Visit note: three-phase AC servo motor with holding brake and encoder.

The customer builds transfer axes for a large car maker, which reopens their contract every year. He needs a second motor supply and can't alter machines, cables or amplifiers already in the field. He takes 20,000 a year.

Ratings: 1.3 kW, 8.3 N m at 1,500 rpm, 23 N m peak, 3,000 rpm top speed. His 200 V amplifier gives 12 A continuous and 32 A for three seconds; the pole number can be set. With power off, the motor must hold its rated torque. The brake supply is 24 V, 1 A.

The machine end is fixed:
- 130 mm square face, four M8 screws on a 145 mm circle, 110 h7 pilot 6 mm high.
- Shaft 22 h6, 30 mm usable, tip 49 mm from the face, 6 x 6 key, M5 tapped centre.
- The shaft end carries 686 N sideways and 343 N pushing in. Its bearings must last 15,000 hours at rated speed under both.

Cables plug in from above, into box receptacles MS3102A18-10P (power) and MS3102A20-29P (encoder and brake). The amplifier expects 8,192 pulses a turn, an index and three commutation signals, all as 5 V line-driven pairs.

Room: 310 mm behind the mounting face and 120 mm above the shaft axis at the connectors; elsewhere nothing may stand outside the face's square. Fitters lift it by hand, so 13 kg at most.

It runs at 0 to 40 °C among coolant spray and dust: IP65 with the cables plugged in. Fitters want to change the encoder with the motor still on the machine.

We have our own turning, milling, grinding, winding and test shops. Regular suppliers do castings, pressings, mouldings, extrusions, forgings, sheet metal, rubber, circuit boards, heat treatment, painting and bearings.

---

**What the shaft and the amplifier ask**

Rated power follows from the torque: 8.3 N m × 157 rad/s = 1.3 kW. The winding has to make 23 N m from 32 A and still leave voltage at 3,000 rpm. The shaft sees 686 N at its tip, 49 mm ahead of the face, while 343 N pushes it inward. I have 310 mm of length for the motor, brake and encoder, and a body no wider than 130 mm.

**Filling 310 mm**

From the front I place the bearing, stator, brake, rear bearing and encoder. The brake could go behind the rear bearing. That puts the encoder disc about 60 mm beyond the last bearing instead of 25 mm, and its runout grows with the overhang. So the brake sits between the winding and the rear bearing.

For the winding I compare coils spread over several slots with coils on single teeth. A spread coil must span a pole, 45° or about 36 mm at mid-slot, and its heads cross their neighbours. It might still fit, but it would eat the spare length. I take twelve tooth coils and eight poles. The end insulators then reach only 17 mm past the core.

The core is 90 mm long with a 74 mm bore. The rotor is 72 mm over its glass band, which leaves a 1 mm gap. Each phase has four coils of 19 turns in series. Assuming 0.9 T in the gap, the torque constant is 3√2 × 0.84 × 76 × 0.9 × 0.0365 × 0.088, or about 0.78 N m/A. That means just under 10.7 A rated and, before saturation, 29.5 A peak. The line voltage induced at 3,000 rpm is 0.78 × 314 / √3 = 141 V, which a 200 V amplifier can overcome.

A coil holds 4.6 m of 1.4 mm wire, so a phase has 0.21 ohm and the winding loses about 70 W cold at 10.7 A. A ring-shaped circuit board behind the coils joins them and carries three push-on tabs for the phase leads.

Twelve slots and eight poles cog every 15°. I split the rotor into two packs 7.5° apart, so their cogging opposes. The magnet nibs stand half that angle off the keying tongue, so one stamped sheet serves both packs: the rear pack is the front one turned over.

**Getting heat out through a body that also grips the core**

A die-cast frame drawn along its axis needs about 1° of draft. Over 191 mm that is 3.3 mm a side, or 6.7 mm a groove, and my grooves are only 5 mm wide. An extrusion has no draft, so the frame is cut from a finned 6063-T6 section and bored.

It is shrunk on 0.2 mm tight. At 110 °C 0.08 mm remains. With a 4 mm wall that gives about 48 MPa of hoop stress and 3.3 MPa on the core. At a friction of 0.1, with the core taken as rigid, the grip is about 600 N m. The peak is 23 N m, so no pins are needed.

The flange, rear bracket, cover and connector pedestal are die-cast A380. At 20,000 a year the dies are worthwhile, and these parts need pockets, bosses and ribs that a die gives directly. Only fits, seating faces, seal grooves and holes are machined. Sheets are stamped and bonded by their varnish.

**The shaft load**

The bearing centres are 213.5 mm apart and the load overhangs the front one by 59.5 mm. The front bearing carries 686 × 273 / 213.5 = 877 N, the rear one 191 N. A 6205 with 14 kN rating sees 0.56 × 877 + 1.8 × 343 = 1,110 N equivalent. That gives about 2,000 million turns, or 22,000 hours at 1,500 rpm. A 6305 would last longer than he asks, and its 62 mm ring would push the retainer's screws outward from their 33 mm radius.

The front bearing is fixed. The inward push goes through a circlip, the bearing and a steel retainer to two M4 screws, about 170 N each. The rear 6204 slides against a wave washer, because the aluminium housing grows more than the steel shaft.

The shaft is C45. Its critical section is the front circlip groove, 23.9 mm across and 52 mm from the load: 35.7 N m gives 27 MPa, and 9 MPa of shear from 23 N m makes that 31 MPa. A notch factor of four brings it near 120 MPa, well under the steel's fatigue strength of about 250 MPa. Driven home flush with the tip (the model still draws it 3 mm further out), the output key has 25 mm of straight flank and stands 2.5 mm into the hub; 23 N m loads it to 33 MPa.

**A brake that leaves with the bracket**

I buy a spring-applied 10 N m brake, 24 V and 21.5 W, so 0.9 A. It is screwed to the bracket first. Its 50 mm bore passes the 47 mm rear bearing, and its disc slides onto a splined hub. Phase leads run round it in the 12 mm between its 90 mm body and the frame's 114 mm bore.

**Setting a 1.5 mm encoder gap**

If shoulders set the gap, the lengths of shaft, flange, frame and bracket all enter it; four errors of 0.1 mm make 0.4 mm. Instead the disc's hub slides on the shaft to a gauge and is locked by a set screw on a flat. Warming by 70 K widens the gap by about 0.2 mm. The glass disc has 2,048 lines, interpolated to 8,192 pulses. A moulded ring holds the light and locates the board; both turn 4° each way to match the commutation signals to the winding.

**Water and wires**

O-rings seal both spigots and the pedestal, a lip seal runs on the 25 mm collar, and flat gaskets sit under the cover and receptacles. Screws through sealed walls get bonded washers. The pedestal's screw holes in the frame are blind and lie outside its O-ring. The power earth goes to its own screw on a rib inside the frame. The brake has its own plug in the encoder room, so no wire ties the bracket to the frame.

**Building and opening it**

The hot frame goes over the finished stator. The power receptacle follows, its leads connected through the open rear. The front bearing and retainer go into the flange, which is pressed onto the finished rotor; circlip and lip seal follow from the front. Then the rotor goes in, the bracket with its brake, and the encoder. Two dowels carry the cover while its four screws are out, so a fitter has both hands free for the screws.

**Check against the brief**

- Rated torque: current suffices by calculation, 10.7 A against 12. Peak torque: not shown, as 29.5 A against 32 rests on an assumed field and leaves out saturation and hot magnets. Top speed: 141 V of 200 is induced, but the winding's own voltage drop is missing. Both must be worked out before release; if they fall short, turns or core length must change. Torque constant and heating at 40 °C are to be tested.
- Holding: met on the brake's rating, 10 N m against 8.3, at 0.9 A; its torque when hot and worn is to be tested.
- Bearing life: met for fatigue by calculation, 22,000 hours against 15,000; the life of the grease at running temperature is to be tested.
- Shaft strength: met by calculation, 120 MPa against 250. Stiffness of the flange's 3.5 mm web under 686 N: to be tested.
- Length behind the face: met, 280 mm of 310. Height at the connectors: met, 105.5 mm of 120, without the plugs. Elsewhere the body behind the flange is at most 129 mm wide.
- Mass: estimated at 11.5 kg against 13; to be weighed.
- Machine face, shaft end and receptacles: met as given.
- Encoder signals: met on paper. The sensor's pin-out and disc sizes must be checked against its data sheet before boards are ordered.
- IP65 and 0 to 40 °C: to be tested.
- Encoder change on the machine: to be tested. Only 30 mm is left behind the cover for tools and for drawing it off, and phasing needs the shaft turned, so the brake must be released and the load free to move. A raised load could then fall on the fitter, so the service instructions must have him prop it and uncouple it from the shaft first. Before the design is released, it must be settled with the customer whether the coupling can be reached with the motor in place. The model still lacks both these instructions and any provision for reaching the coupling.
- 20,000 a year: the processes suit it; capacity is to be confirmed.

One more weak spot stays open. There is no temperature sensor in the winding, so the amplifier must judge its heat from the current, and a blocked airflow would go unnoticed. The customer must be asked whether his amplifier's overload limit can protect this winding. If not, it needs a thermal switch that trips the amplifier through the present wires, for instance by breaking an encoder signal, as all 17 encoder contacts are taken and his cables can't change.

design.py (build123d, millimetres) builds the pieces and their assembly, and ends with product, the parts list, where each made piece names the folder of its shop programs. Its other words: bodies: what moves as one, the first standing still; joins: how the copies of a body hold; joints: a tree, each at 0 in the pose drawn; order: each copy with the way it comes from, and how far; show: about six seconds of the product at work; stands: false if it is held, hung or bolted down; mounted: what a wall, door or bench holds; in_place: wound, tied or threaded where it sits; yearly: how many are made in a year; spec: the ratings, loads, sizes and flows of such a product; drives: what moves each axis; tools: tool points with their payload; harnesses: wires and cables with their ends, holds and runs, cut to length. Part 1 of 2:

FILE: design.py
"""AC servo motor: 130 mm flange, 1.3 kW, 8.3 N m, with holding brake and optical encoder.

Round pieces are built about z, which points to the shaft's tip; their y is up.
Sizes that end in _AT are stations along the shaft, from the mounting face.
"""
import math

from build123d import *


# Shop sizes
STOCK = 0.5  # on the machined faces of castings
DRAFT = 1
CORE_DRAFT = 2
CAST_FILLET = 0.8
LEAD_IN = 0.5
PITCH = {3: 0.5, 4: 0.7, 5: 0.8, 6: 1}
CLEAR = {3: 3.4, 4: 4.5, 5: 5.5, 6: 6.6}
LOCK_D, LOCK_BORE, LOCK_T = 8, 4.3, 0.5  # DIN 6797 J for M4
BONDED_SEALS, BONDED_T = {3: (6.4, 3.1), 4: (7, 4.5), 5: (9, 5.7)}, 1  # under each screw that passes a sealed wall
RUN_OUT = 3  # pitches of drilled hole under a thread

# Front flange: the 130 mm servo face, with a 145 bolt circle for M8 and a 110 h7 pilot
FLANGE_W, FLANGE_T, FLANGE_CORNER = 130, 12, 18
AXIS_HEIGHT = FLANGE_W / 2
MOUNT_PCD, MOUNT_HOLE = 145, 9
PILOT_D, PILOT_H, PILOT_RIM = 110, 6, 4
WEB_AT, WEB_T = 3.5, 3.5
WEB_BLEND = 6  # carries the web past the root of the pilot
BOSS_D, BOSS_AT = 48, 12
STEP_D, STEP_AT, STEP_BLEND = 52, 6.5, 2
POCKET_W, POCKET_IN, POCKET_OUT, POCKET_ANGLE, POCKET_CORNER = 15, 33.5, 50, 30, 1.3
POCKET_DEPTH, POCKET_WALL, BACK_POCKET_DEPTH, MOUNT_BOSS_D = 8, 2.5, 9, 15
FRONT_BOLT, FRONT_BOLT_R, FRONT_BOLT_ANGLE = 6, 65, 60
COUNTERBORE_D, COUNTERBORE_DEPTH = 12, 7
RETAINER_SCREW, RETAINER_SCREW_R = 4, 33
SPOTFACE_D, SPOTFACE_AT = 10, 4
FRONT_HUB_D, RETAINER_BOSS_D, RELIEF_D, RELIEF_AT, LAND_D = 60, 9, 46, 1, 36  # the opened circlip passes the land
SEAL_D, SEAL_W, SEAL_FLOOR_AT = 40, 7, 4.5  # DIN 3760 25 x 40 x 7

# Spigots and their O-rings
REGISTER_D, SPIGOT_L, SPIGOT_BORE, SPIGOT_PLAY = 116, 6, 110, 0.08
SPIGOT_D = REGISTER_D - SPIGOT_PLAY
ORING_BORE, ORING_CORD = 113, 1.5
GROOVE_D, GROOVE_W, GROOVE_FROM = 113.6, 2, 2

# Frame
FRAME_L, BODY_D, BODY_W = 191, 124, 128
FINS, FIN_PITCH, FIN_T, FIN_FILLET = 11, 7.5, 2.5, 0.8
ARM_W = (FINS - 1) * FIN_PITCH + FIN_T
SHALLOW_GROOVE = 2.5  # over the screw land of each arm
FRAME_BORE, REGISTER_L, FRAME_LEAD_IN = 114, 8, 1
FRAME_THREAD_L, LEAD_HOLE = 14, 20
PEDESTAL_THREAD_L = 5.3  # blind, as the holes lie outside the pedestal's O-ring
GROMMET_BORE, GROMMET_GROOVE, GROMMET_LIP, GROMMET_RIM = 16, 8, 2, 1.5
EARTH_SCREW, EARTH_R, EARTH_ANGLE, EARTH_THREAD_L, LUG_T = 4, 51.5, 45, 9, 0.8
EARTH_RIB_W, EARTH_AT, EARTH_RIB_AT, RIB_RELIEF_D = 9, -189, -156, 113.4  # an extruded rib, turned away except between these stations
FRAME_AT = -FLANGE_T
BRACKET_AT = FRAME_AT - FRAME_L

# Rear bracket
BRACKET_L, ARM_CORNER, BRACKET_PROUD = 34, 3, 0.5
BRACKET_FLOOR, BRACKET_RIM, RIB_T = 4, 2.5, 3
REAR_BOLT, REAR_BOLT_XY = 5, (55, -30)
REAR_HUB_D, NOSE_L, HUB_HOLE = 56, 2, 36
BRAKE_SCREW, BRAKE_SCREW_R, BRAKE_SCREW_ANGLE, SCREW_BOSS_D = 5, 37, 75, 11
POST_SCREW, POST_R, POST_ANGLE, POST_D, POST_THREAD_L = 3, 36, 15, 7, 10
BRAKE_LEAD_R, BRAKE_LEAD_ANGLE, BRAKE_LEAD_HOLE, BRAKE_GROMMET_BORE, BRAKE_GROMMET_RIM = 40, 225, 6, 3, 1
DOWEL_D, DOWEL_L, DOWEL_HOLE, DOWEL_PLAY, DOWEL_XY, DOWEL_BOSS_D = 3, 20, 2.98, 0.2, (58, 6), 7  # long enough that the unscrewed cover cocks on them and stays
DOWEL_DEPTH = DOWEL_L / 2 + 1
BRACKET_THREAD_L, CORNER_CORE_XY, CORNER_CORE_D, CORNER_CORE_L = 9, (56.5, 31.5), 8, 20
BRACKET_END_AT = BRACKET_AT - BRACKET_L
REAR_INSET = BRACKET_L * math.tan(math.radians(DRAFT)) - BRACKET_PROUD

# Gaskets
GASKET_T, GASKET_GAP, GASKET_BAND = 1, 0.8, 4

# Encoder cover
COVER_AT = BRACKET_END_AT - GASKET_GAP
COVER_L, COVER_DRAFT = 35, 3
CAP_L, CAP_W, CAP_SPAN = 42, 51, 122
CAP_D, COVER_WALL = 100, 3
COVER_SCREW, COVER_SCREW_XY, COVER_WELL_D, COVER_SEAT = 4, (55, 30), 7.8, 4
PAD_W, PAD_HEIGHT, PAD_T = 42, 66, 6

# Receptacles, MIL-DTL-5015 box mount: thread, flange, hole spacing, rear barrel
SHELL_18 = (28.6, 35, 27, 25)
SHELL_20 = (31.8, 38, 29.4, 28)
SHELL_FLANGE_T, SHELL_L, SHELL_PLAIN, SHELL_PITCH = 3.2, 19, 4, 25.4 / 18
BARREL_L, CUP_L, INSERT_L, PIN_L, BARREL_PLAY = 8, 4, 6, 9, 1
CONTACT_12, CONTACT_16 = (2.4, 3.8), (1.6, 2.6)  # pin and solder cup, for 23 A and 13 A
SHELL_SCREW, SHELL_HOLE = 3, 3.2
POWER_AT = -178
FEEDBACK_AT = COVER_AT - 20
PEDESTAL_W, PEDESTAL_H, PEDESTAL_CORNER, FOOT_L, FOOT_H = 38, 18.5, 2.5, 43, 5
PEDESTAL_BORE = 27
FOOT_RING_BORE, FOOT_GROOVE_DEPTH = 28, 1.2
PEDESTAL_HEIGHT = BODY_W / 2  # bare metal on bare metal, which earths it
POWER_HEIGHT = PEDESTAL_HEIGHT + PEDESTAL_H + GASKET_GAP
FEEDBACK_HEIGHT = PAD_HEIGHT + GASKET_GAP
PLATE_L, PLATE_W, PLATE_T, PLATE_AT = 70, 36, 0.2, -62

# Stator: 12 slots, 8 poles, four coils of 19 turns in series in each phase
SLOTS, SHEETS, SHEET_T, CORE_AT = 12, 180, 0.5, -40
CORE_L = SHEETS * SHEET_T
CORE_END_AT = CORE_AT - CORE_L
STATOR_BORE, SHRINK_FIT = 74, 0.2  # the frame goes on at 160 C, and is still 0.08 tight with the motor at 110 C
NOTCH_W, NOTCH_FLOOR = 4, 56.5  # lines the sheets up for bonding and marks the top
TOOTH_W, SHOE_BACK, SLOT_FLOOR, SLOT_MOUTH = 10, 39.3, 52, 3.5
LINER_T, LINER_BEND, LINER_LIP, OVERHANG = 0.5, 0.5, 3.5, 2
LINER_L = CORE_L + 2 * OVERHANG
WIRE_D, ENAMEL_T, WIRE_PITCH, FIRST_TURN, FIRST_LAYER = 1.4, 0.03, 1.5, 40.7, 6.3
LAYERS = (range(7), range(6, 0, -1), range(1, 7))  # the places of the turns along the tooth
CHEEK_T, INNER_CHEEK, OUTER_CHEEK = 1.8, (38.4, 16, 13), (53.4, 22, 17)  # place, width, height
STAR_BOARD_D, STAR_BOARD_BORE, BOARD_T, WIRE_HOLE, LEAD_TIP = 110, 76, 1.6, 1.7, 1.4
TAB_W, TAB_T, TAB_L, TAB_BASE, TAB_PITCH, TAB_LEG, TAB_HOLE = 6.3, 0.8, 8, 3, 5, 1.1, 1.4  # DIN 46244 tabs for the phase leads
TAB_R, TAB_ANGLES = 51, (180, 210, 240)
STAR_BOARD_AT = CORE_END_AT - OUTER_CHEEK[2]

# Rotor
POLES, ROTOR_D, BAND_T, MAGNET_T, MAGNET_ARC, MAGNETS_IN_ROW = 8, 72, 0.5, 7, 38, 2
ROTOR_CORE_D = ROTOR_D - 2 * (BAND_T + MAGNET_T)
PACK_L, MAGNET_END_PLAY = CORE_L / MAGNETS_IN_ROW, 0.5  # a pack may come out 1% short
MAGNET_L = PACK_L - 2 * MAGNET_END_PLAY
ROW_SKEW = 360 / math.lcm(SLOTS, POLES) / MAGNETS_IN_ROW  # the two rows cancel each other's cogging
ROW_SHEETS = SHEETS // MAGNETS_IN_ROW
NIB_W, NIB_H = 3.3, 1.2
TONGUE_W, TONGUE_H, CORE_KEYWAY_W, CORE_KEYWAY_DEPTH = 5, 2, 5.1, 2.3  # each sheet is keyed to the shaft
BALANCE_D, BALANCE_BORE, BALANCE_T = 69, 35.96, 6  # 0.09 tight cold and 0.05 hot

# Bearings: bore, outside, width, inner ring's shoulder
FRONT_BEARING, FRONT_BEARING_AT = (25, 52, 15, 33.6), -3  # 6205
REAR_BEARING, REAR_BEARING_AT = (20, 47, 14, 28.6), -217  # 6204
BALL_D = 7.9
FRONT_SEAT_D = FRONT_BEARING[1] - 0.02  # M7, as aluminium grows away from the ring
RETAINER_D, RETAINER_BORE, RETAINER_T = 80, 45, 4
RETAINER_AT, RETAINER_NIP = FRONT_BEARING_AT - FRONT_BEARING[2], 0.2  # the outer ring stands proud of its seat, so the narrowest one is clamped too
WAVE_OD, WAVE_ID, WAVE_T, WAVE_H = 46.6, 39.2, 0.6, 2.2  # 3.9 high when free
CLIP_T, CLIP_GROOVE_D, CLIP_GROOVE_W = 1.2, 23.9, 1.3  # DIN 471 25 x 1.2

# Brake
BRAKE_D, BRAKE_L, BRAKE_BORE, BRAKE_PLATE_BORE, BRAKE_GAP = 90, 36, 50, 54, 0.2  # it comes off with the bracket, over the rear bearing
SIDE_PLATE_T, LINING_T, LINING_D, ARMATURE_T = 3.5, 5, 72, 5
SLEEVE_D, SLEEVE_R, BRAKE_HUB_D, BRAKE_HUB_L = 7, 40.5, 38, 24
SPLINES, SPLINE_D, SPLINE_ROOT_D, SPLINE_W, SPLINE_L, SPLINE_PLAY = 24, 52, 48, 3, 13, 0.05
BRAKE_AT = BRACKET_AT + SPIGOT_L
BRAKE_HUB_AT = -158

# Shaft
SHAFT_D, TIP_AT, COLLAR_AT = 22, 49, 19  # h6
SHOULDER_D, STOP_D, STOP_L, SEAT_D, SEAT_END_AT, BRAKE_SEAT_D = 31, 39, 6, 36, -138, 25
STUB_D, STUB_AT, TAIL_AT, FLAT_AT, FLAT_DEPTH = 10, -232, -247, -239, 0.5
BEARING_FIT, PRESS_FIT, SLIP_FIT = 0.004, 0.05, 0.02
KEY_FIT, KEY_EDGE = 0.03, 0.3  # P9 keyways
TIP_THREAD, TIP_THREAD_L = 5, 12
TIP_CENTRE_D, TAIL_CENTRE_D, CENTRE_PILOT_D, CENTRE_PILOT_L = 7, 5.3, 2.5, 5.5  # DIN 332 centres of 60 degrees
KEY_W, KEY_L, KEY_DEPTH, KEY_AT = 6, 28, 3.5, 24  # DIN 6885 AB 6 x 6; driven home, it lies flush with the tip
BRAKE_KEY_W, BRAKE_KEY_H, BRAKE_KEY_L, BRAKE_KEY_DEPTH = 8, 7, 20, 4  # DIN 6885 A
BRAKE_KEY_AT = BRAKE_HUB_AT - BRAKE_HUB_L / 2
CLIP_GROOVES_AT = (FRONT_BEARING_AT, BRAKE_HUB_AT - BRAKE_HUB_L - CLIP_GROOVE_W)

# Encoder: a light shines through a glass disc onto the sensor; 2048 lines interpolated to 8192 pulses, with index and commutation tracks.
# The disc is bonded with its index at the hub's set screw, which bears on a flat in line with the rotor's keyway.
# The hub slides on the shaft to a gauge laid on the ring's rim, which sets the sensor's gap.
# Ring and board then turn in their slots until track U switches with the winding's voltage.
DISC_D, DISC_BORE, DISC_T, TRACK_R = 33.2, 13, 1, 14.5
SENSOR_T, SENSOR_GAP = 0.9, 1.5
HUB_D, HUB_L, HUB_PILOT_L, HUB_SCREW, HUB_SCREW_L, HUB_SCREW_Z = 18, 12, 1.5, 3, 4, 5.5
RING_D, RING_H, RING_WALL, RING_SPIGOT_L, RING_NOTCH = 63, 15, 2, 2.5, 3.6
LIGHT_D, LIGHT_FLANGE_D, LIGHT_H, LIGHT_PITCH, LIGHT_LEG, LIGHT_DROP = 4.7, 5.4, 5.2, 2.54, 6, 1.5  # TO-46 can with a lens
LIGHT_Z, LIGHT_BOSS_D, LIGHT_BOSS_H = 4.5, 9, 8
PEG_D, PEG_HOLE, PEG_ANGLES = 2, 2.05, (105, 315)  # they locate the board on the ring
PHASING_SLOT = 5  # 4 degrees each way
BOARD_D = 82
WASHER_D, WASHER_BORE, WASHER_T = 7, 3.2, 0.5  # ISO 7089 for M3
BOARD_AT = BRACKET_END_AT - RING_H
DISC_AT = BOARD_AT + SENSOR_T + SENSOR_GAP + DISC_T
SOCKET_Y, LIGHT_SOCKET_X = -20, 31
FEEDBACK_NETS = ["PA", "NA", "PB", "NB", "PZ", "NZ", "GND", "+5V", "FG", "PU", "NU", "PV", "NV", "PW", "NW"]  # the board's socket from pin 1, and the receptacle from contact A


def polar(r, angle):
    return r * math.cos(math.radians(angle)), r * math.sin(math.radians(angle))


def circle_of(r, count, first=0):
    return [polar(r, first + 360 * k / count) for k in range(count)]


def swung(point, angle):
    return polar(math.hypot(*point), math.degrees(math.atan2(point[1], point[0])) + angle)


def lean(length, angle=DRAFT):
    return length * math.tan(math.radians(angle))


MOUNT_HOLES = circle_of(MOUNT_PCD / 2, 4, 45)
FRONT_BOLTS = circle_of(FRONT_BOLT_R, 4, FRONT_BOLT_ANGLE)
REAR_BOLTS = [swung(REAR_BOLT_XY, 90 * k) for k in range(4)]
COVER_SCREWS = [swung(COVER_SCREW_XY, 90 * k) for k in range(4)]
RETAINER_SCREWS = circle_of(RETAINER_SCREW_R, 2)
BRAKE_SCREWS = circle_of(BRAKE_SCREW_R, 3, BRAKE_SCREW_ANGLE)
POSTS = circle_of(POST_R, 3, POST_ANGLE)
BOARD_HOLES = [(-x, y) for x, y in POSTS]  # the board's parts face the rear
PEGS = [polar((RING_D - RING_WALL) / 2, a) for a in PEG_ANGLES]
DOWELS = [(side * DOWEL_XY[0], DOWEL_XY[1]) for side in (1, -1)]
BRAKE_LEAD = polar(BRAKE_LEAD_R, BRAKE_LEAD_ANGLE)
EARTH = polar(EARTH_R, EARTH_ANGLE)
TEETH = [360 * k / SLOTS for k in range(SLOTS)]
MAGNET_PLACES = [(CORE_AT - (row + 1) * PACK_L + MAGNET_END_PLAY, 360 * (k + 0.5) / POLES + (0.5 - row) * ROW_SKEW) for row in range(MAGNETS_IN_ROW) for k in range(POLES)]
# MIL-STD-1651 pin inserts 18-10 and 20-29: on the mating face the letters run clockwise from the key
POWER_PINS = dict(zip("ABCD", circle_of(5, 4, 45)[::-1]))
FEEDBACK_PINS = dict(zip("ABCDEFGHJKLM" "NPRST", circle_of(10, 12, 15)[::-1] + circle_of(4.5, 5, 72)[::-1]))


def square_of(spacing):
    return [(x * spacing / 2, y * spacing / 2) for x, y in ((1, 1), (-1, 1), (-1, -1), (1, -1))]


def outline(points, plane=Plane.XY):
    """A polygon; a third number rounds that corner."""
    with BuildSketch(plane) as shape:
        with BuildLine():
            Polyline(*[p[:2] for p in points], close=True)
        make_face()
        for x, y, radius in (p for p in points if len(p) == 3):
            fillet(shape.vertices().sort_by_distance((x, y, 0))[0], radius)
    return shape.sketch


def half_section(points):
    """Corners as (radius, z), to revolve about z."""
    return outline(points, Plane.XZ)


def discs(places, d, z=0):
    with BuildSketch(Plane.XY.offset(z)) as shape:
        with Locations(*places):
            Circle(d / 2)
    return shape.sketch


def annulus(outside, bore, z=0):
    with BuildSketch(Plane.XY.offset(z)) as shape:
        Circle(outside / 2)
        Circle(bore / 2, mode=Mode.SUBTRACT)
    return shape.sketch


def facing_rear(sketch):
    """The sketch's faces turned over, so that they extrude toward -z."""
    return [-face for face in sketch.faces()]


def drill_depth(size, thread_l):
    return thread_l + RUN_OUT * PITCH[size]


def tapped_hole(size, thread_l):
    """A blind tapped hole from z = 0 downward."""
    core, depth = (size - PITCH[size]) / 2, drill_depth(size, thread_l)
    with BuildPart() as hole:
        revolve(half_section([(0, 0), (size / 2, 0), (size / 2, -thread_l), (core, -thread_l), (core, -depth), (0, -depth - lean(core, 31))]), Axis.Z)
    return hole.part


def drilled_hole(d, depth):
    """A blind hole from z = 0 downward."""
    with BuildPart() as hole:
        revolve(half_section([(0, 0), (d / 2, 0), (d / 2, -depth), (0, -depth - lean(d / 2, 31))]), Axis.Z)
    return hole.part


def body_section(inset=0, z=0):
    """The round core with four flat arms that frame, bracket and cover share."""
    with BuildSketch(Plane.XY.offset(z)) as shape:
        Circle(BODY_D / 2 - inset)
        for turn in (0, 90):
            Rectangle(BODY_W - 2 * inset, ARM_W - 2 * inset, rotation=turn)
        fillet(shape.vertices(), ARM_CORNER)
    return shape.sketch


def room_section(inset, boss_d):
    """The inside of the body section, with the corners of the cover screws filled."""
    x, y = COVER_SCREW_XY
    with BuildSketch() as shape:
        Circle(BODY_D / 2 - inset)
        with PolarLocations(0, 4):
            with Locations((0, y)):
                Rectangle(BODY_W / 2 - inset, ARM_W / 2 - inset + y, align=(Align.MIN, Align.MAX))
        with PolarLocations(0, 4):
            with Locations((x + boss_d / 2, y)):
                SlotCenterToCenter(boss_d, boss_d, mode=Mode.SUBTRACT)
    return shape.sketch


def dowel_bosses(d, z=0):
    """Two bosses that stand in from the side walls."""
    with BuildSketch(Plane.XY.offset(z)) as shape:
        for x, y in DOWELS:
            SlotCenterPoint((x + math.copysign(d, x), y), (x, y), d)
    return shape.sketch


def corners(sketch):
    """The vertices at which a sketch's outline kinks."""
    found = []
    for wire in sketch.wires():
        edges = wire.order_edges()
        found += [a @ 1 for a, b in zip(edges, edges[1:] + edges[:1]) if abs((a % 1).dot(b % 0)) < 0.999]
    return [sketch.vertices().sort_by_distance(p)[0] for p in found]


def cored_pocket(mouth, depth, angle=DRAFT):
    with BuildPart() as pocket:
        extrude(mouth, depth)
        draft(pocket.faces().filter_by(Plane.XY, reverse=True), Plane(mouth), angle)
        fillet(pocket.edges().group_by(Axis.Z)[-1], CAST_FILLET)
    return pocket.part


def spigot_path(root, end):
    """The turned spigot, from its end face to the shoulder at root."""
    way = math.copysign(1, end - root)
    return [(SPIGOT_D / 2 - LEAD_IN, end), (SPIGOT_D / 2, end - way * LEAD_IN), (SPIGOT_D / 2, root)]


FLANGE_BACK_AT = RETAINER_AT + RETAINER_NIP
FLANGE_SWING = (FLANGE_W / 2 - FLANGE_CORNER) * math.sqrt(2) + FLANGE_CORNER
PILOT_PATH = [(PILOT_D / 2 - 2 * LEAD_IN, PILOT_H), (PILOT_D / 2, PILOT_H - 2 * LEAD_IN), (PILOT_D / 2, 0)]
SEAL_BORE_PATH = [(SEAL_D / 2 + LEAD_IN, BOSS_AT), (SEAL_D / 2, BOSS_AT - 2 * LEAD_IN), (SEAL_D / 2, SEAL_FLOOR_AT)]
FRONT_SEAT_PATH = [(FRONT_SEAT_D / 2 + LEAD_IN, FLANGE_BACK_AT), (FRONT_SEAT_D / 2, FLANGE_BACK_AT + LEAD_IN), (FRONT_SEAT_D / 2, FRONT_BEARING_AT)]


def flange_casting():
    back, under, shoulder = FLANGE_BACK_AT - STOCK, WEB_AT - WEB_T, FRONT_BEARING_AT - 0.6 * STOCK
    seat, seal, rim = FRONT_BEARING[1] / 2 - STOCK, SEAL_D / 2 - STOCK, PILOT_D / 2 - PILOT_RIM
    short, deep = lean(SPIGOT_L, CORE_DRAFT), lean(under - back, CORE_DRAFT)
    with BuildPart() as flange:
        with BuildSketch(Plane.XY.offset(STOCK), mode=Mode.PRIVATE) as plate:
            RectangleRounded(FLANGE_W, FLANGE_W, FLANGE_CORNER)
        extrude(facing_rear(plate.sketch), FLANGE_T + 2 * STOCK, taper=DRAFT)
        Hole(SPIGOT_BORE / 2)
        # pilot, web, seal boss, bearing hub and spigot
        revolve(half_section([
            (PILOT_D / 2 + STOCK + short, STOCK), (PILOT_D / 2 + STOCK, PILOT_H), (rim, PILOT_H), (rim - short, WEB_AT, CAST_FILLET),
            (STEP_D / 2 + short, WEB_AT, STEP_BLEND), (STEP_D / 2, STEP_AT, CAST_FILLET), (BOSS_D / 2 + short, STEP_AT, CAST_FILLET), (BOSS_D / 2, BOSS_AT, 2 * CAST_FILLET),
            (seal, BOSS_AT), (seal - short, SEAL_FLOOR_AT + STOCK), (LAND_D / 2, SEAL_FLOOR_AT + STOCK), (LAND_D / 2 + short, RELIEF_AT),
            (RELIEF_D / 2 - short, RELIEF_AT, CAST_FILLET), (RELIEF_D / 2, shoulder), (seat, shoulder), (seat + lean(shoulder - back), back),
            (FRONT_HUB_D / 2, back), (FRONT_HUB_D / 2 + deep, under, 2 * CAST_FILLET), (SPIGOT_BORE / 2 - deep, under, WEB_BLEND), (SPIGOT_BORE / 2, back),
            (SPIGOT_D / 2 + STOCK, back), (SPIGOT_D / 2 + STOCK + short, FRAME_AT - STOCK)]), Axis.Z)
        extrude(facing_rear(discs(RETAINER_SCREWS, RETAINER_BOSS_D, under)), under - back, taper=CORE_DRAFT)
        extrude(discs(RETAINER_SCREWS, RETAINER_BOSS_D, WEB_AT), SPOTFACE_AT + STOCK - WEB_AT, taper=5 * CORE_DRAFT)
        # three hollow ribs, open to the front as pockets
        with BuildSketch(Plane.XY.offset(under), mode=Mode.PRIVATE) as ribs:
            with PolarLocations((FRONT_HUB_D + SPIGOT_BORE) / 4, 3, POCKET_ANGLE):
                Rectangle((SPIGOT_BORE - FRONT_HUB_D) / 2 + 2 * POCKET_WALL, POCKET_W + 2 * POCKET_WALL)
        extrude(facing_rear(ribs.sketch), POCKET_DEPTH + POCKET_WALL - WEB_T, taper=CORE_DRAFT)
        with BuildSketch(Plane.XY.offset(WEB_AT), mode=Mode.PRIVATE) as pockets:
            with PolarLocations((POCKET_IN + POCKET_OUT) / 2, 3, POCKET_ANGLE):
                Rectangle(POCKET_IN, POCKET_W)
            add(annulus(2 * POCKET_OUT, 2 * POCKET_IN), mode=Mode.INTERSECT)
            fillet(corners(pockets.sketch_local), POCKET_CORNER)
        extrude(facing_rear(pockets.sketch), POCKET_DEPTH, taper=1.5 * CORE_DRAFT, mode=Mode.SUBTRACT)
        # the plate is cored from behind, between the seats of its screws
        with BuildSketch(Plane.XY.offset(FRAME_AT - STOCK), mode=Mode.PRIVATE) as cores:
            RectangleRounded(FLANGE_W - 2 * POCKET_WALL, FLANGE_W - 2 * POCKET_WALL, FLANGE_CORNER - POCKET_WALL)
            Circle(REGISTER_D / 2 + 1, mode=Mode.SUBTRACT)
            with Locations(*FRONT_BOLTS):
                Circle(COUNTERBORE_D / 2 + POCKET_WALL, mode=Mode.SUBTRACT)
            with PolarLocations(MOUNT_PCD / 2, 4, 45):
                Rectangle(2 * MOUNT_BOSS_D, POCKET_WALL, mode=Mode.SUBTRACT)
                SlotCenterPoint((MOUNT_BOSS_D, 0), (0, 0), MOUNT_BOSS_D, mode=Mode.SUBTRACT)
            fillet(corners(cores.sketch_local), POCKET_CORNER)
        add([cored_pocket(face, BACK_POCKET_DEPTH, CORE_DRAFT) for face in cores.sketch.faces()], mode=Mode.SUBTRACT)
        extrude(facing_rear(discs(RETAINER_SCREWS, CLEAR[RETAINER_SCREW] - STOCK / 2, SPOTFACE_AT + STOCK)), 4 * RETAINER_SCREW, taper=CORE_DRAFT, mode=Mode.SUBTRACT)
        extrude(discs(MOUNT_HOLES, MOUNT_HOLE - STOCK, FRAME_AT - STOCK), FLANGE_T + 2 * STOCK, taper=CORE_DRAFT, mode=Mode.SUBTRACT)
        extrude(facing_rear(discs(FRONT_BOLTS, COUNTERBORE_D - STOCK, STOCK)), COUNTERBORE_DEPTH, taper=CORE_DRAFT, mode=Mode.SUBTRACT)
    return flange.part


def make_front_flange():
    out, front, back = FLANGE_SWING + 1, BOSS_AT + 1, FLANGE_BACK_AT - 1
    with BuildPart() as flange:
        add(flange_casting())
        revolve(half_section([*PILOT_PATH, (out, 0), (out, PILOT_H)]), Axis.Z, mode=Mode.SUBTRACT)
        revolve(half_section([*SEAL_BORE_PATH, (0, SEAL_FLOOR_AT), (0, front)]), Axis.Z, mode=Mode.SUBTRACT)
        revolve(half_section([(0, back), (0, FRONT_BEARING_AT), *FRONT_SEAT_PATH[::-1], *spigot_path(FRAME_AT, FLANGE_BACK_AT), (out, FRAME_AT), (out, back)]), Axis.Z, mode=Mode.SUBTRACT)
        extrude(annulus(BODY_D, GROOVE_D, FRAME_AT - GROOVE_FROM), -GROOVE_W, mode=Mode.SUBTRACT)
        with Locations(*MOUNT_HOLES):
            Hole(MOUNT_HOLE / 2)
        with Locations(*FRONT_BOLTS):
            CounterBoreHole(CLEAR[FRONT_BOLT] / 2, COUNTERBORE_D / 2, COUNTERBORE_DEPTH)
        with Locations(*[(x, y, SPOTFACE_AT + STOCK) for x, y in RETAINER_SCREWS]):
            CounterBoreHole(CLEAR[RETAINER_SCREW] / 2, SPOTFACE_D / 2, STOCK)
    return flange.part


FRAME_SEAT_PATH = [(REGISTER_D / 2 + LEAD_IN, 0), (REGISTER_D / 2, -FRAME_LEAD_IN), (REGISTER_D / 2, CORE_END_AT - FRAME_AT)]
FRAME_REGISTER_PATH = [(REGISTER_D / 2 + LEAD_IN, -FRAME_L), (REGISTER_D / 2, FRAME_LEAD_IN - FRAME_L), (REGISTER_D / 2, REGISTER_L - FRAME_L),
                       (RIB_RELIEF_D / 2, REGISTER_L - FRAME_L), (RIB_RELIEF_D / 2, EARTH_AT - FRAME_AT)]
RIB_RELIEF_PATH = [(RIB_RELIEF_D / 2, EARTH_RIB_AT - FRAME_AT), (RIB_RELIEF_D / 2, CORE_END_AT - FRAME_AT + 1)]


def frame_section():
    with BuildSketch() as section:
        Circle(BODY_D / 2)
        with PolarLocations(0, 2, angular_range=180):
            with GridLocations(0, FIN_PITCH, 1, FINS):
                Rectangle(BODY_W, FIN_T)
        with PolarLocations(0, 4):  # screw lands
            with Locations((0, REAR_BOLT_XY[1])):
                Rectangle(BODY_W / 2 - SHALLOW_GROOVE, 2 * FIN_PITCH, align=(Align.MIN, Align.CENTER))
        Rectangle(6 * FIN_PITCH, BODY_W / 2, align=(Align.CENTER, Align.MIN))  # flat for pedestal and plate
        Circle(FRAME_BORE / 2, mode=Mode.SUBTRACT)
        with PolarLocations(EARTH_R, 1, EARTH_ANGLE):  # rib for the earth screw
            Circle(EARTH_RIB_W / 2)
            Rectangle(REGISTER_D / 2 - EARTH_R, EARTH_RIB_W, align=(Align.MIN, Align.CENTER))
        fillet(corners(section.sketch_local), FIN_FILLET)
    return section.sketch


def top_face(height, z):
    """The plane of a receptacle's seat on a piece built about z."""
    return Plane((0, height, z), x_dir=(1, 0, 0), z_dir=(0, 1, 0))


def make_frame():
    front_hole, rear_hole = tapped_hole(FRONT_BOLT, FRAME_THREAD_L), tapped_hole(REAR_BOLT, FRAME_THREAD_L)
    earth_hole, pedestal_hole = tapped_hole(EARTH_SCREW, EARTH_THREAD_L), tapped_hole(SHELL_SCREW, PEDESTAL_THREAD_L)
    seat = top_face(BODY_W / 2, POWER_AT - FRAME_AT)
    with BuildPart() as frame:
        extrude(frame_section(), FRAME_L, dir=(0, 0, -1))
        for path in (FRAME_SEAT_PATH, FRAME_REGISTER_PATH, RIB_RELIEF_PATH):
            revolve(half_section([*path, (0, path[-1][1]), (0, path[0][1])]), Axis.Z, mode=Mode.SUBTRACT)
        with Locations(*FRONT_BOLTS):
            add(front_hole, mode=Mode.SUBTRACT)
        with Locations(*[(x, y, -FRAME_L) for x, y in REAR_BOLTS]):
            add(rear_hole, rotation=(180, 0, 0), mode=Mode.SUBTRACT)
        with Locations((*EARTH, EARTH_AT - FRAME_AT)):
            add(earth_hole, rotation=(180, 0, 0), mode=Mode.SUBTRACT)
        with Locations(*[seat * Pos(x, y) for x, y in square_of(SHELL_18[2])]):
            add(pedestal_hole, mode=Mode.SUBTRACT)
        with BuildSketch(seat):
            Circle(LEAD_HOLE / 2)
        extrude(amount=-BODY_W / 4, mode=Mode.SUBTRACT)
    return frame.part


NOSE_Z = SPIGOT_L + NOSE_L
WASHER_Z = REAR_BEARING_AT - REAR_BEARING[2] - WAVE_H - BRACKET_AT
NOSE_PATH = [(REAR_HUB_D / 2 - LEAD_IN, NOSE_Z), (REAR_HUB_D / 2, NOSE_Z - LEAD_IN), (REAR_HUB_D / 2, SPIGOT_L)]
REAR_SEAT_PATH = [(REAR_BEARING[1] / 2 + LEAD_IN, NOSE_Z), (REAR_BEARING[1] / 2, NOSE_Z - LEAD_IN), (REAR_BEARING[1] / 2, WASHER_Z), (HUB_HOLE / 2, WASHER_Z), (HUB_HOLE / 2, -BRACKET_L)]


def bracket_casting():
    back, pads, nose = -BRACKET_L - STOCK, SPIGOT_L + STOCK, NOSE_Z + STOCK
    seat, short = REAR_BEARING[1] / 2 - STOCK / 2, lean(SPIGOT_L, CORE_DRAFT)
    with BuildSketch(Plane.XY.offset(back)) as plan:
        add(room_section(REAR_INSET + BRACKET_RIM, 2 * COVER_SCREW + 1))
        add(dowel_bosses(DOWEL_BOSS_D), mode=Mode.SUBTRACT)
        Circle(REAR_HUB_D / 2 - 1, mode=Mode.SUBTRACT)
        with PolarLocations(POST_R, 3, POST_ANGLE):  # three ribs, each with a post for the encoder
            Circle(POST_D / 2, mode=Mode.SUBTRACT)
            Rectangle(2 * POST_R, RIB_T, mode=Mode.SUBTRACT)
        fillet(corners(plan.sketch_local), 2 * CAST_FILLET)
    pockets = [cored_pocket(face, -back - BRACKET_FLOOR) for face in plan.sketch.faces()]
    with BuildPart() as bracket:
        extrude(facing_rear(body_section(-BRACKET_PROUD, STOCK)), STOCK - back, taper=DRAFT)
        add(pockets, mode=Mode.SUBTRACT)
        corner_cores = [swung(CORNER_CORE_XY, 90 * k) for k in range(4)]
        extrude(facing_rear(discs(corner_cores, CORNER_CORE_D, STOCK)), CORNER_CORE_L, taper=CORE_DRAFT, mode=Mode.SUBTRACT)
        extrude(discs(COVER_SCREWS, COVER_SCREW - 1, back), BRACKET_THREAD_L, taper=CORE_DRAFT, mode=Mode.SUBTRACT)
        revolve(half_section([(SPIGOT_BORE / 2 - short, STOCK), (SPIGOT_BORE / 2, pads), (SPIGOT_D / 2 + STOCK, pads), (SPIGOT_D / 2 + STOCK + short, STOCK)]), Axis.Z)
        extrude(discs([(0, 0)], REAR_HUB_D + 3 * STOCK, STOCK), NOSE_Z, taper=CORE_DRAFT)
        extrude(discs(BRAKE_SCREWS, SCREW_BOSS_D, STOCK), SPIGOT_L, taper=CORE_DRAFT)
        extrude(facing_rear(discs(BRAKE_SCREWS, BRAKE_SCREW, pads)), BRACKET_THREAD_L, taper=CORE_DRAFT, mode=Mode.SUBTRACT)  # cored leads for the drill
        revolve(half_section([(0, nose), (seat, nose), (seat - lean(NOSE_Z - WASHER_Z), WASHER_Z + STOCK), (HUB_HOLE / 2 - STOCK, WASHER_Z + STOCK),
                              (HUB_HOLE / 2 - STOCK - short, back), (0, back)]), Axis.Z, mode=Mode.SUBTRACT)
    return bracket.part


def make_rear_bracket():
    holes = ((tapped_hole(POST_SCREW, POST_THREAD_L), POSTS), (tapped_hole(COVER_SCREW, BRACKET_THREAD_L), COVER_SCREWS), (drilled_hole(DOWEL_HOLE, DOWEL_DEPTH), DOWELS))
    out, front, back = FLANGE_SWING, NOSE_Z + 1, -BRACKET_L - 1
    with BuildPart() as bracket:
        add(bracket_casting())
        revolve(half_section([(0, front), (0, back), (out, back), (out, -BRACKET_L), *REAR_SEAT_PATH[::-1], *NOSE_PATH, *spigot_path(0, SPIGOT_L), (out, 0), (out, front)]), Axis.Z, mode=Mode.SUBTRACT)
        extrude(annulus(BODY_D, GROOVE_D, GROOVE_FROM), GROOVE_W, mode=Mode.SUBTRACT)
        with Locations(*REAR_BOLTS):
            Hole(CLEAR[REAR_BOLT] / 2)
        with Locations(*BRAKE_SCREWS):
            Hole(CLEAR[BRAKE_SCREW] / 2)
        with Locations(BRAKE_LEAD):
            Hole(BRAKE_LEAD_HOLE / 2)
        for hole, places in holes:
            with Locations(*[(x, y, -BRACKET_L) for x, y in places]):
                add(hole, rotation=(180, 0, 0), mode=Mode.SUBTRACT)
    return bracket.part


def cap_section(inset=0):
    with BuildSketch(Plane.XY.offset(STOCK)) as shape:
        Circle(CAP_D / 2 - inset)
        for turn in (0, 90):
            Rectangle(CAP_SPAN - 2 * inset, CAP_W - 2 * inset, rotation=turn)
        fillet(shape.vertices(), ARM_CORNER + 1)
    return shape.sketch


def cover_casting():
    pad_top = PAD_HEIGHT + STOCK / 2 + lean(CAP_L)
    with BuildPart() as room:
        with BuildSketch(Plane.XY.offset(STOCK), mode=Mode.PRIVATE) as plan:
            add(room_section(REAR_INSET + COVER_WALL, COVER_WELL_D + 4))
            fillet(corners(plan.sketch_local), ARM_CORNER)
        extrude(facing_rear(plan.sketch), COVER_L - COVER_WALL + STOCK, taper=COVER_DRAFT)
        fillet(room.edges().group_by(Axis.Z)[0], CAST_FILLET)
        extrude(facing_rear(cap_section(COVER_WALL)), CAP_L - COVER_WALL + STOCK, taper=COVER_DRAFT)
        with BuildSketch(Plane.XY.offset(STOCK), mode=Mode.PRIVATE) as bay:
            RectangleRounded(PAD_W - 2 * COVER_WALL, PAD_HEIGHT - PAD_T, ARM_CORNER, align=(Align.CENTER, Align.MIN))
        extrude(facing_rear(bay.sketch), CAP_L - COVER_WALL + STOCK, taper=DRAFT)
        extrude(dowel_bosses(DOWEL_BOSS_D + 2 * lean(CAP_L), -CAP_L), CAP_L + STOCK, taper=DRAFT, mode=Mode.SUBTRACT)
    with BuildPart() as cover:
        extrude(facing_rear(body_section(REAR_INSET, STOCK)), COVER_L + STOCK, taper=COVER_DRAFT)
        fillet(cover.edges().group_by(Axis.Z)[0], CAST_FILLET)
        extrude(facing_rear(cap_section()), CAP_L + STOCK, taper=COVER_DRAFT)
        fillet(cover.edges().group_by(Axis.Z)[0], CAST_FILLET)
        with BuildSketch(Plane.XY.offset(STOCK), mode=Mode.PRIVATE) as pad:
            RectangleRounded(PAD_W, pad_top, 1, align=(Align.CENTER, Align.MIN))
        extrude(facing_rear(pad.sketch), CAP_L + STOCK, taper=DRAFT)
        add(room.part, mode=Mode.SUBTRACT)
        well = COVER_L - COVER_SEAT
        extrude(discs(COVER_SCREWS, COVER_WELL_D + 2 * lean(well), -COVER_L), well, taper=DRAFT, mode=Mode.SUBTRACT)
    return cover.part


def make_encoder_cover():
    seat, dowel_hole = top_face(PAD_HEIGHT, FEEDBACK_AT - COVER_AT), drilled_hole(DOWEL_D + DOWEL_PLAY, DOWEL_DEPTH)
    with BuildPart() as cover:
        add(cover_casting())
        split(bisect_by=Plane.XY, keep=Keep.BOTTOM)
        split(bisect_by=seat, keep=Keep.BOTTOM)
        with Locations(*COVER_SCREWS):
            Hole(CLEAR[COVER_SCREW] / 2)
        with Locations(*DOWELS):
            add(dowel_hole, mode=Mode.SUBTRACT)
        with BuildSketch(seat):
            Circle((SHELL_20[3] + BARREL_PLAY) / 2)
            with Locations(*square_of(SHELL_20[2])):
                Circle(SHELL_SCREW / 2)
        extrude(amount=-2 * PAD_T, mode=Mode.SUBTRACT)
    return cover.part


def pedestal_casting():
    with BuildPart() as pedestal:
        with BuildSketch(Plane.XY.offset(-STOCK)):
            RectangleRounded(FOOT_L, PEDESTAL_W, PEDESTAL_CORNER)
        extrude(amount=FOOT_H + STOCK, taper=DRAFT)
        fillet(pedestal.edges().group_by(Axis.Z)[-1], 2 * CAST_FILLET)
        with BuildSketch(Plane.XY.offset(-STOCK)):
            RectangleRounded(PEDESTAL_W, PEDESTAL_W, PEDESTAL_CORNER)
        extrude(amount=PEDESTAL_H + 2 * STOCK, taper=DRAFT)
        fillet(pedestal.edges().group_by(Axis.Z)[-1], 2 * CAST_FILLET)
        extrude(facing_rear(discs([(0, 0)], PEDESTAL_BORE, PEDESTAL_H + STOCK)), PEDESTAL_H + 2 * STOCK, taper=1.5 * CORE_DRAFT, mode=Mode.SUBTRACT)
        screws = discs(square_of(SHELL_18[2]), CLEAR[SHELL_SCREW] + 2 * lean(PEDESTAL_H, CORE_DRAFT), PEDESTAL_H + STOCK)
        extrude(facing_rear(screws), PEDESTAL_H + 2 * STOCK, taper=CORE_DRAFT, mode=Mode.SUBTRACT)
    return pedestal.part


def make_pedestal():
    with BuildPart() as pedestal:
        add(pedestal_casting())
        split(bisect_by=Plane.XY, keep=Keep.TOP)
        split(bisect_by=Plane.XY.offset(PEDESTAL_H), keep=Keep.BOTTOM)
        extrude(annulus(FOOT_RING_BORE + 2 * GROOVE_W, FOOT_RING_BORE), FOOT_GROOVE_DEPTH, mode=Mode.SUBTRACT)
    return pedestal.part


def square_gasket(shell):
    width = shell[1] + 2 * GASKET_T
    with BuildPart() as gasket:
        with BuildSketch():
            RectangleRounded(width, width, PEDESTAL_CORNER)
            Circle((shell[3] + BARREL_PLAY) / 2, mode=Mode.SUBTRACT)
            with Locations(*square_of(shell[2])):
                Circle(CLEAR[SHELL_SCREW] / 2, mode=Mode.SUBTRACT)
        extrude(amount=GASKET_T)
    return gasket.part


def make_power_gasket():
    return square_gasket(SHELL_18)


def make_feedback_gasket():
    return square_gasket(SHELL_20)


def make_cover_gasket():
    with BuildPart() as gasket:
        with BuildSketch() as plan:
            add(body_section(REAR_INSET))
            add(room_section(REAR_INSET + GASKET_BAND, CLEAR[COVER_SCREW] + 2 * GASKET_BAND), mode=Mode.SUBTRACT)
            add(dowel_bosses(DOWEL_D + 2 * GASKET_BAND))
            add(body_section(REAR_INSET), mode=Mode.INTERSECT)
            fillet(corners(plan.sketch_local), 1.5)
            with Locations(*DOWELS):
                Circle((DOWEL_D + DOWEL_PLAY) / 2, mode=Mode.SUBTRACT)
            with Locations(*COVER_SCREWS):
                Circle(CLEAR[COVER_SCREW] / 2, mode=Mode.SUBTRACT)
        extrude(amount=GASKET_T)
    return gasket.part


def make_rating_plate():
    with BuildPart() as plate:
        with BuildSketch():
            RectangleRounded(PLATE_L, PLATE_W, 2)
        extrude(amount=PLATE_T)
    return plate.part


# The shaft's steps, from each end toward the stop collar: diameter, start, shoulder
STOP_AT = CORE_AT + BALANCE_T
FRONT_STEPS = [
    (SHAFT_D, TIP_AT, COLLAR_AT),
    (FRONT_BEARING[0] + BEARING_FIT, COLLAR_AT, RETAINER_AT),
    (SHOULDER_D, RETAINER_AT, STOP_AT + STOP_L),
    (STOP_D, STOP_AT + STOP_L, STOP_AT)]
REAR_STEPS = [
    (STUB_D - SLIP_FIT, TAIL_AT, STUB_AT),
    (REAR_BEARING[0] + BEARING_FIT, STUB_AT, REAR_BEARING_AT),
    (BRAKE_SEAT_D - SLIP_FIT, REAR_BEARING_AT, BRAKE_HUB_AT),
    (SHOULDER_D, BRAKE_HUB_AT, SEAT_END_AT),
    (SEAT_D + PRESS_FIT, SEAT_END_AT, STOP_AT)]
ROOT_FILLET = 0.4


def stepped(steps, lead_in=LEAD_IN):
    """Corners of a row of shaft steps, each with its lead-in."""
    points = []
    for d, start, shoulder in steps:
        points += [(d / 2 - lead_in, start), (d / 2, start + math.copysign(lead_in, shoulder - start)), (d / 2, shoulder, ROOT_FILLET)]
    return points


def make_shaft():
    tip_hole, tail_hole = tapped_hole(TIP_THREAD, TIP_THREAD_L), drilled_hole(CENTRE_PILOT_D, CENTRE_PILOT_L)
    with BuildPart() as shaft:
        revolve(half_section([(0, TIP_AT), *stepped(FRONT_STEPS)[:-1], (STOP_D / 2, STOP_AT), *stepped(REAR_STEPS)[::-1], (0, TAIL_AT)]), Axis.Z)
        for end, turn, mouth, hole in ((TIP_AT, 0, TIP_CENTRE_D / 2, tip_hole), (TAIL_AT, 180, TAIL_CENTRE_D / 2, tail_hole)):
            with Locations(Location((0, 0, end), (turn, 0, 0))):
                add(hole, mode=Mode.SUBTRACT)
                Cone(0, mouth, lean(mouth, 60), align=(Align.CENTER, Align.CENTER, Align.MAX), mode=Mode.SUBTRACT)
        for at in CLIP_GROOVES_AT:
            extrude(annulus(SHOULDER_D, CLIP_GROOVE_D, at), CLIP_GROOVE_W, mode=Mode.SUBTRACT)
        with BuildSketch(Plane.YZ.offset(SHAFT_D / 2 - KEY_DEPTH)):
            SlotCenterPoint((0, TIP_AT), (0, KEY_AT), KEY_W - KEY_FIT)
        extrude(amount=KEY_DEPTH, mode=Mode.SUBTRACT)
        with BuildSketch(Plane.YZ.offset(BRAKE_SEAT_D / 2 - BRAKE_KEY_DEPTH)):
            with Locations((0, BRAKE_KEY_AT)):
                SlotOverall(BRAKE_KEY_L, BRAKE_KEY_W - KEY_FIT, rotation=90)
        extrude(amount=BRAKE_KEY_DEPTH, mode=Mode.SUBTRACT)
        with BuildSketch(Plane.YZ.offset(SEAT_D / 2 - CORE_KEYWAY_DEPTH)):
            with Locations((0, (CORE_AT + SEAT_END_AT) / 2)):
                SlotCenterToCenter(CORE_AT - SEAT_END_AT, CORE_KEYWAY_W, rotation=90)
        extrude(amount=2 * CORE_KEYWAY_DEPTH, mode=Mode.SUBTRACT)
        with Locations((STUB_D / 2 - FLAT_DEPTH, 0, FLAT_AT)):  # flat for the encoder hub's screw
            Box(STUB_D, STUB_D, FLAT_AT - TAIL_AT, align=(Align.MIN, Align.CENTER, Align.MAX), mode=Mode.SUBTRACT)
    return shaft.part


def slot_corners():
    """One slot, about +x: mouth, back of the shoe, flank and floor, each on both sides."""
    half = 180 / SLOTS
    c, s = polar(1, half)
    side = [(STATOR_BORE / 2 - 2, -SLOT_MOUTH / 2),
            ((SHOE_BACK - s * SLOT_MOUTH / 2) / c, -SLOT_MOUTH / 2, SHEET_T / 2),
            (*swung((SHOE_BACK, TOOTH_W / 2), -half), SHEET_T),
            (*swung(((SLOT_FLOOR - s * TOOTH_W / 2) / c, TOOTH_W / 2), -half), LINER_BEND + LINER_T)]
    return side + [(x, -y, *radius) for x, y, *radius in side[::-1]]


NOTCH = [(x * NOTCH_W / 2, y, SHEET_T / 2) for x, y in ((-1, NOTCH_FLOOR), (1, NOTCH_FLOOR), (1, REGISTER_D / 2 + SHEET_T), (-1, REGISTER_D / 2 + SHEET_T))]


def make_stator_lamination():
    slot = outline(slot_corners())
    with BuildPart() as sheet:
        with BuildSketch():
            add(annulus(REGISTER_D + SHRINK_FIT, STATOR_BORE))
            with PolarLocations(0, SLOTS, 180 / SLOTS):
                add(slot, mode=Mode.SUBTRACT)
            add(outline(NOTCH), mode=Mode.SUBTRACT)
        extrude(amount=SHEET_T)
    return sheet.part


def liner_skin(inset):
    """One face of a liner that lies on the backs of the shoes, the flanks and the floor of its slot."""
    half, flank, r = 180 / SLOTS, TOOTH_W / 2 + inset, LINER_BEND + LINER_T - inset
    c, s = polar(1, half)
    side = [swung((SHOE_BACK + inset, TOOTH_W / 2 + LINER_LIP), -half),
            (*swung((SHOE_BACK + inset, flank), -half), r),
            (*swung(((SLOT_FLOOR - inset - s * flank) / c, flank), -half), r)]
    return side + [(x, -y, *radius) for x, y, *radius in side[::-1]]


def make_slot_liner():
    with BuildPart() as liner:
        extrude(outline(liner_skin(0) + liner_skin(LINER_T)[::-1]), LINER_L, dir=(0, 0, 1))
    return liner.part


def make_tooth_insulator():
    crown, span = OVERHANG + FIRST_LAYER - WIRE_D / 2 - ENAMEL_T, OUTER_CHEEK[0] - INNER_CHEEK[0]
    with BuildPart() as cap:
        with BuildSketch(Plane.YZ.offset(INNER_CHEEK[0])):
            SlotOverall(2 * crown, TOOTH_W, rotation=90)
        extrude(amount=span)
        split(bisect_by=Plane.XY, keep=Keep.TOP)
        for place, width, height in (INNER_CHEEK, OUTER_CHEEK):
            with BuildSketch():
                with Locations((place, 0)):
                    RectangleRounded(CHEEK_T, width, 0.5)
            extrude(amount=height, taper=DRAFT)
        with BuildSketch():
            with Locations((INNER_CHEEK[0] + span / 2, 0)):
                RectangleRounded(span - CHEEK_T, TOOTH_W - 2 * CHEEK_T, 2)
        extrude(amount=TOOTH_W / 2, taper=15, mode=Mode.SUBTRACT)
    return cap.part


def coil_runs():
    """The straight runs of a coil wound about z, in winding order, each as (start, end); half circles join them."""
    turns = [(layer, place) for layer, places in enumerate(LAYERS) for place in places]
    lead = OVERHANG + CORE_L + OUTER_CHEEK[2] + BOARD_T + LEAD_TIP
    rear = [lead, *[LINER_L + (a[0] + b[0]) * WIRE_PITCH / 2 for a, b in zip(turns, turns[1:])], lead]
    runs = []
    for (layer, place), before, after in zip(turns, rear, rear[1:]):
        y, z = FIRST_LAYER + layer * WIRE_PITCH, place * WIRE_PITCH
        runs += [(Vector(before, -y, z), Vector(0, -y, z)), (Vector(0, y, z), Vector(after, y, z))]
    return runs


def make_coil():
    runs = coil_runs()
    with BuildPart() as coil:
        with BuildLine() as path:
            for start, end in runs:
                Line(start, end)
            for (start, end), (onward, _) in zip(runs, runs[1:]):
                TangentArc(end, onward, tangent=end - start)
        with BuildSketch(Plane(runs[0][0], z_dir=(-1, 0, 0))):
            Circle(WIRE_D / 2 + ENAMEL_T)
        sweep(path=path.wire())
    return coil.part


COIL_STARTS, COIL_ENDS = ([swung((FIRST_TURN + tip.Z, tip.Y), a) for a in TEETH] for tip in (coil_runs()[0][0], coil_runs()[-1][1]))
TAB_LEGS = [[swung((TAB_R, side * TAB_PITCH / 2), a) for side in (-1, 1)] for a in TAB_ANGLES]


def make_connection_board():
    with BuildPart() as board:
        extrude(annulus(STAR_BOARD_D, STAR_BOARD_BORE), BOARD_T)
        with Locations(*[(-x, y) for x, y in COIL_STARTS + COIL_ENDS]):  # its top faces the rear
            Hole(WIRE_HOLE / 2)
        with Locations(*[(-x, y) for legs in TAB_LEGS for x, y in legs]):
            Hole(TAB_HOLE / 2)
    return board.part


def make_rotor_lamination():
    """The nibs stand half the skew off the tongue, so the rear pack is the front one turned over."""
    with BuildPart() as sheet:
        with BuildSketch() as plan:
            Circle(ROTOR_CORE_D / 2)
            with PolarLocations(ROTOR_CORE_D / 2, POLES, ROW_SKEW / 2):  # nibs that space the magnets
                Rectangle(2 * NIB_H, NIB_W)
            fillet([v for v in plan.vertices() if math.hypot(v.X, v.Y) > (ROTOR_CORE_D + NIB_H) / 2], SHEET_T)
            Circle(SEAT_D / 2, mode=Mode.SUBTRACT)
            with Locations((SEAT_D / 2, 0)):
                RectangleRounded(2 * TONGUE_H, TONGUE_W, SHEET_T)
        extrude(amount=SHEET_T)
    return sheet.part

def make_magnet():
    with BuildPart() as magnet:
        with BuildSketch(Plane.XZ):
            with Locations((ROTOR_CORE_D / 2, 0)):
                Rectangle(MAGNET_T, MAGNET_L, align=Align.MIN)
        revolve(axis=Axis.Z, revolution_arc=MAGNET_ARC)
    return magnet.part


def make_rotor_band():
    with BuildPart() as band:
        extrude(annulus(ROTOR_D, ROTOR_D - 2 * BAND_T), CORE_L)
    return band.part


def make_balance_ring():
    with BuildPart() as ring:
        extrude(annulus(BALANCE_D, BALANCE_BORE), BALANCE_T)
        chamfer(ring.edges().filter_by(GeomType.CIRCLE), LEAD_IN)
    return ring.part


def make_bearing_retainer():
    with BuildPart() as plate:
        extrude(annulus(RETAINER_D, RETAINER_BORE), RETAINER_T)
        with Locations(*RETAINER_SCREWS):
            Hole(RETAINER_SCREW / 2)
    return plate.part


HUB_PILOT_D = DISC_BORE - 0.2  # room to centre the disc before the glue sets
HUB_EDGE = 0.3
HUB_BORE_PATH = [(STUB_D / 2 + HUB_EDGE, -HUB_PILOT_L), (STUB_D / 2, HUB_EDGE - HUB_PILOT_L), (STUB_D / 2, HUB_L - HUB_EDGE), (STUB_D / 2 + HUB_EDGE, HUB_L)]
HUB_BODY_PATH = [(HUB_PILOT_D / 2 - HUB_EDGE, -HUB_PILOT_L), (HUB_PILOT_D / 2, HUB_EDGE - HUB_PILOT_L), (HUB_PILOT_D / 2, 0), (HUB_D / 2, 0), (HUB_D / 2, HUB_L - HUB_EDGE), (HUB_D / 2 - HUB_EDGE, HUB_L)]


def make_encoder_hub():
    with BuildPart() as hub:
        revolve(half_section([*HUB_BORE_PATH[::-1], *HUB_BODY_PATH]), Axis.Z)
        with BuildSketch(Plane.YZ):
            with Locations((0, HUB_SCREW_Z)):
                Circle(HUB_SCREW / 2)
        extrude(amount=HUB_D, mode=Mode.SUBTRACT)
    return hub.part


def make_code_disc():
    with BuildPart() as disc:
        extrude(annulus(DISC_D, DISC_BORE), DISC_T)
    return disc.part


def phasing_slots(width):
    with BuildSketch() as shape:
        with PolarLocations(POST_R, 3, 180 - POST_ANGLE):
            SlotCenterToCenter(PHASING_SLOT, width, rotation=90)
    return shape.sketch


def make_encoder_ring():
    """Carries the light and the board, and keeps dust and grease off the disc; z points to the rear."""
    with BuildPart() as room:
        extrude(facing_rear(discs([(0, 0)], RING_D - 2 * RING_WALL, RING_H)), RING_H - RING_WALL, taper=DRAFT)
        fillet(room.edges().group_by(Axis.Z)[0], RING_WALL / 2)
    with BuildPart() as ring:
        with BuildSketch():
            Circle(RING_D / 2)
            add(phasing_slots(POST_D))
            with PolarLocations(POST_R, 3, 180 - POST_ANGLE):
                Rectangle(POST_D, RING_WALL, align=(Align.MAX, Align.CENTER))
        extrude(amount=RING_H, taper=DRAFT)
        add(room.part, mode=Mode.SUBTRACT)
        spigot, slope = HUB_HOLE / 2 - 0.05, lean(RING_SPIGOT_L)
        revolve(half_section([(spigot, 0), (spigot - slope, LEAD_IN - RING_SPIGOT_L), (spigot - LEAD_IN, -RING_SPIGOT_L),
                              (spigot - RING_WALL + slope, -RING_SPIGOT_L), (spigot - RING_WALL, 0)]), Axis.Z)
        Hole(HUB_D / 2 + LEAD_IN)
        extrude(phasing_slots(CLEAR[POST_SCREW] + 2 * lean(RING_H)), RING_H, taper=DRAFT, mode=Mode.SUBTRACT)
        extrude(discs(PEGS, 2 * PEG_D), RING_H, taper=DRAFT)
        extrude(discs(PEGS, PEG_D, RING_H), BOARD_T)
        extrude(discs(PEGS, PEG_D, RING_H + BOARD_T), LEAD_IN, taper=30)
        # the light's seat
        extrude(discs([(TRACK_R, 0)], LIGHT_BOSS_D, RING_WALL), LIGHT_BOSS_H - RING_WALL, taper=DRAFT)
        depth = LIGHT_BOSS_H - LIGHT_Z
        extrude(facing_rear(discs([(TRACK_R, 0)], LIGHT_FLANGE_D + 0.05 + 2 * lean(depth), LIGHT_BOSS_H)), depth, taper=DRAFT, mode=Mode.SUBTRACT)
        # notches for the light's leads and, opposite, for the key of the hub's screw
        with BuildSketch(Plane.XY.offset(RING_H), mode=Mode.PRIVATE) as notches:
            with PolarLocations(TRACK_R - 1, 2):
                Rectangle(RING_D / 2 + 1.5 - TRACK_R, RING_NOTCH, align=(Align.MIN, Align.CENTER))
        extrude(facing_rear(notches.sketch), RING_H - RING_WALL, taper=DRAFT / 2, mode=Mode.SUBTRACT)
    return ring.part


def make_encoder_board():
    with BuildPart() as board:
        extrude(discs([(0, 0)], BOARD_D), BOARD_T)
        extrude(phasing_slots(CLEAR[POST_SCREW]), BOARD_T, mode=Mode.SUBTRACT)
        with Locations(*PEGS):
            Hole(PEG_HOLE / 2)
    return board.part


# Bought parts

LINING_Z = BRAKE_L - SIDE_PLATE_T - LINING_T
ARMATURE_Z = LINING_Z - ARMATURE_T
SLEEVES = circle_of(SLEEVE_R, 3, POST_ANGLE)


def make_brake_body():
    with BuildPart() as body:
        extrude(annulus(BRAKE_D, BRAKE_BORE), ARMATURE_Z - BRAKE_GAP)
        extrude(annulus(BRAKE_D, BRAKE_PLATE_BORE, BRAKE_L), -SIDE_PLATE_T)
        chamfer(body.edges().filter_by(GeomType.CIRCLE), LEAD_IN)
        extrude(discs(SLEEVES, SLEEVE_D), BRAKE_L)
        extrude(discs([(0, 0)], REAR_HUB_D + 0.1), NOSE_L + LEAD_IN, mode=Mode.SUBTRACT)
        extrude(discs(BRAKE_SCREWS, BRAKE_SCREW), BRACKET_THREAD_L, mode=Mode.SUBTRACT)
    return body.part


def make_brake_armature():
    with BuildPart() as plate:
        extrude(annulus(BRAKE_D - 3, BRAKE_PLATE_BORE, ARMATURE_Z), ARMATURE_T)
        extrude(discs(SLEEVES, SLEEVE_D + 0.2), BRAKE_L, mode=Mode.SUBTRACT)
    return plate.part


def spline_section(z, play=0):
    with BuildSketch(Plane.XY.offset(z)) as shape:
        Circle(SPLINE_ROOT_D / 2 + play)
        with PolarLocations(SPLINE_ROOT_D / 2, SPLINES):
            Rectangle(SPLINE_D - SPLINE_ROOT_D + 2 * play, SPLINE_W + play)
    return shape.sketch


def make_brake_disc():
    with BuildPart() as disc:
        extrude(discs([(0, 0)], LINING_D, LINING_Z), LINING_T)
        extrude(spline_section(LINING_Z, SPLINE_PLAY), LINING_T, mode=Mode.SUBTRACT)
    return disc.part


def make_brake_hub():
    with BuildPart() as hub:
        extrude(spline_section(0), -SPLINE_L)
        root, rise = SPLINE_ROOT_D / 2 - LEAD_IN, SPLINE_D - SPLINE_ROOT_D
        revolve(half_section([(root, -SPLINE_L), (root + rise, -SPLINE_L), (root + rise, lean(rise, 30) - SPLINE_L)]), Axis.Z, mode=Mode.SUBTRACT)  # lead-in for the disc
        extrude(discs([(0, 0)], BRAKE_HUB_D), -BRAKE_HUB_L)
        with BuildSketch():
            Circle(BRAKE_SEAT_D / 2)
            Rectangle(BRAKE_SEAT_D / 2 + BRAKE_KEY_H - BRAKE_KEY_DEPTH + 0.3, BRAKE_KEY_W, align=(Align.MIN, Align.CENTER))
        extrude(amount=-BRAKE_HUB_L, mode=Mode.SUBTRACT)
        Cone(BRAKE_SEAT_D / 2 - LEAD_IN, BRAKE_SEAT_D / 2 + LEAD_IN, 2 * LEAD_IN, align=(Align.CENTER, Align.CENTER, Align.MAX), mode=Mode.SUBTRACT)
    return hub.part


def make_phase_tab():
    with BuildPart() as tab:
        with BuildSketch(Plane.YZ) as flat:
            Rectangle(TAB_W, TAB_BASE + TAB_L, align=(Align.CENTER, Align.MIN))
            chamfer(flat.vertices().group_by(Axis.Y)[-1], 1)
            Rectangle(TAB_W + 1, TAB_BASE, align=(Align.CENTER, Align.MIN))
            with GridLocations(TAB_PITCH, 0, 2, 1):
                Rectangle(TAB_LEG, BOARD_T + LEAD_TIP, align=(Align.CENTER, Align.MAX))
        extrude(amount=TAB_T / 2, both=True)
    return tab.part
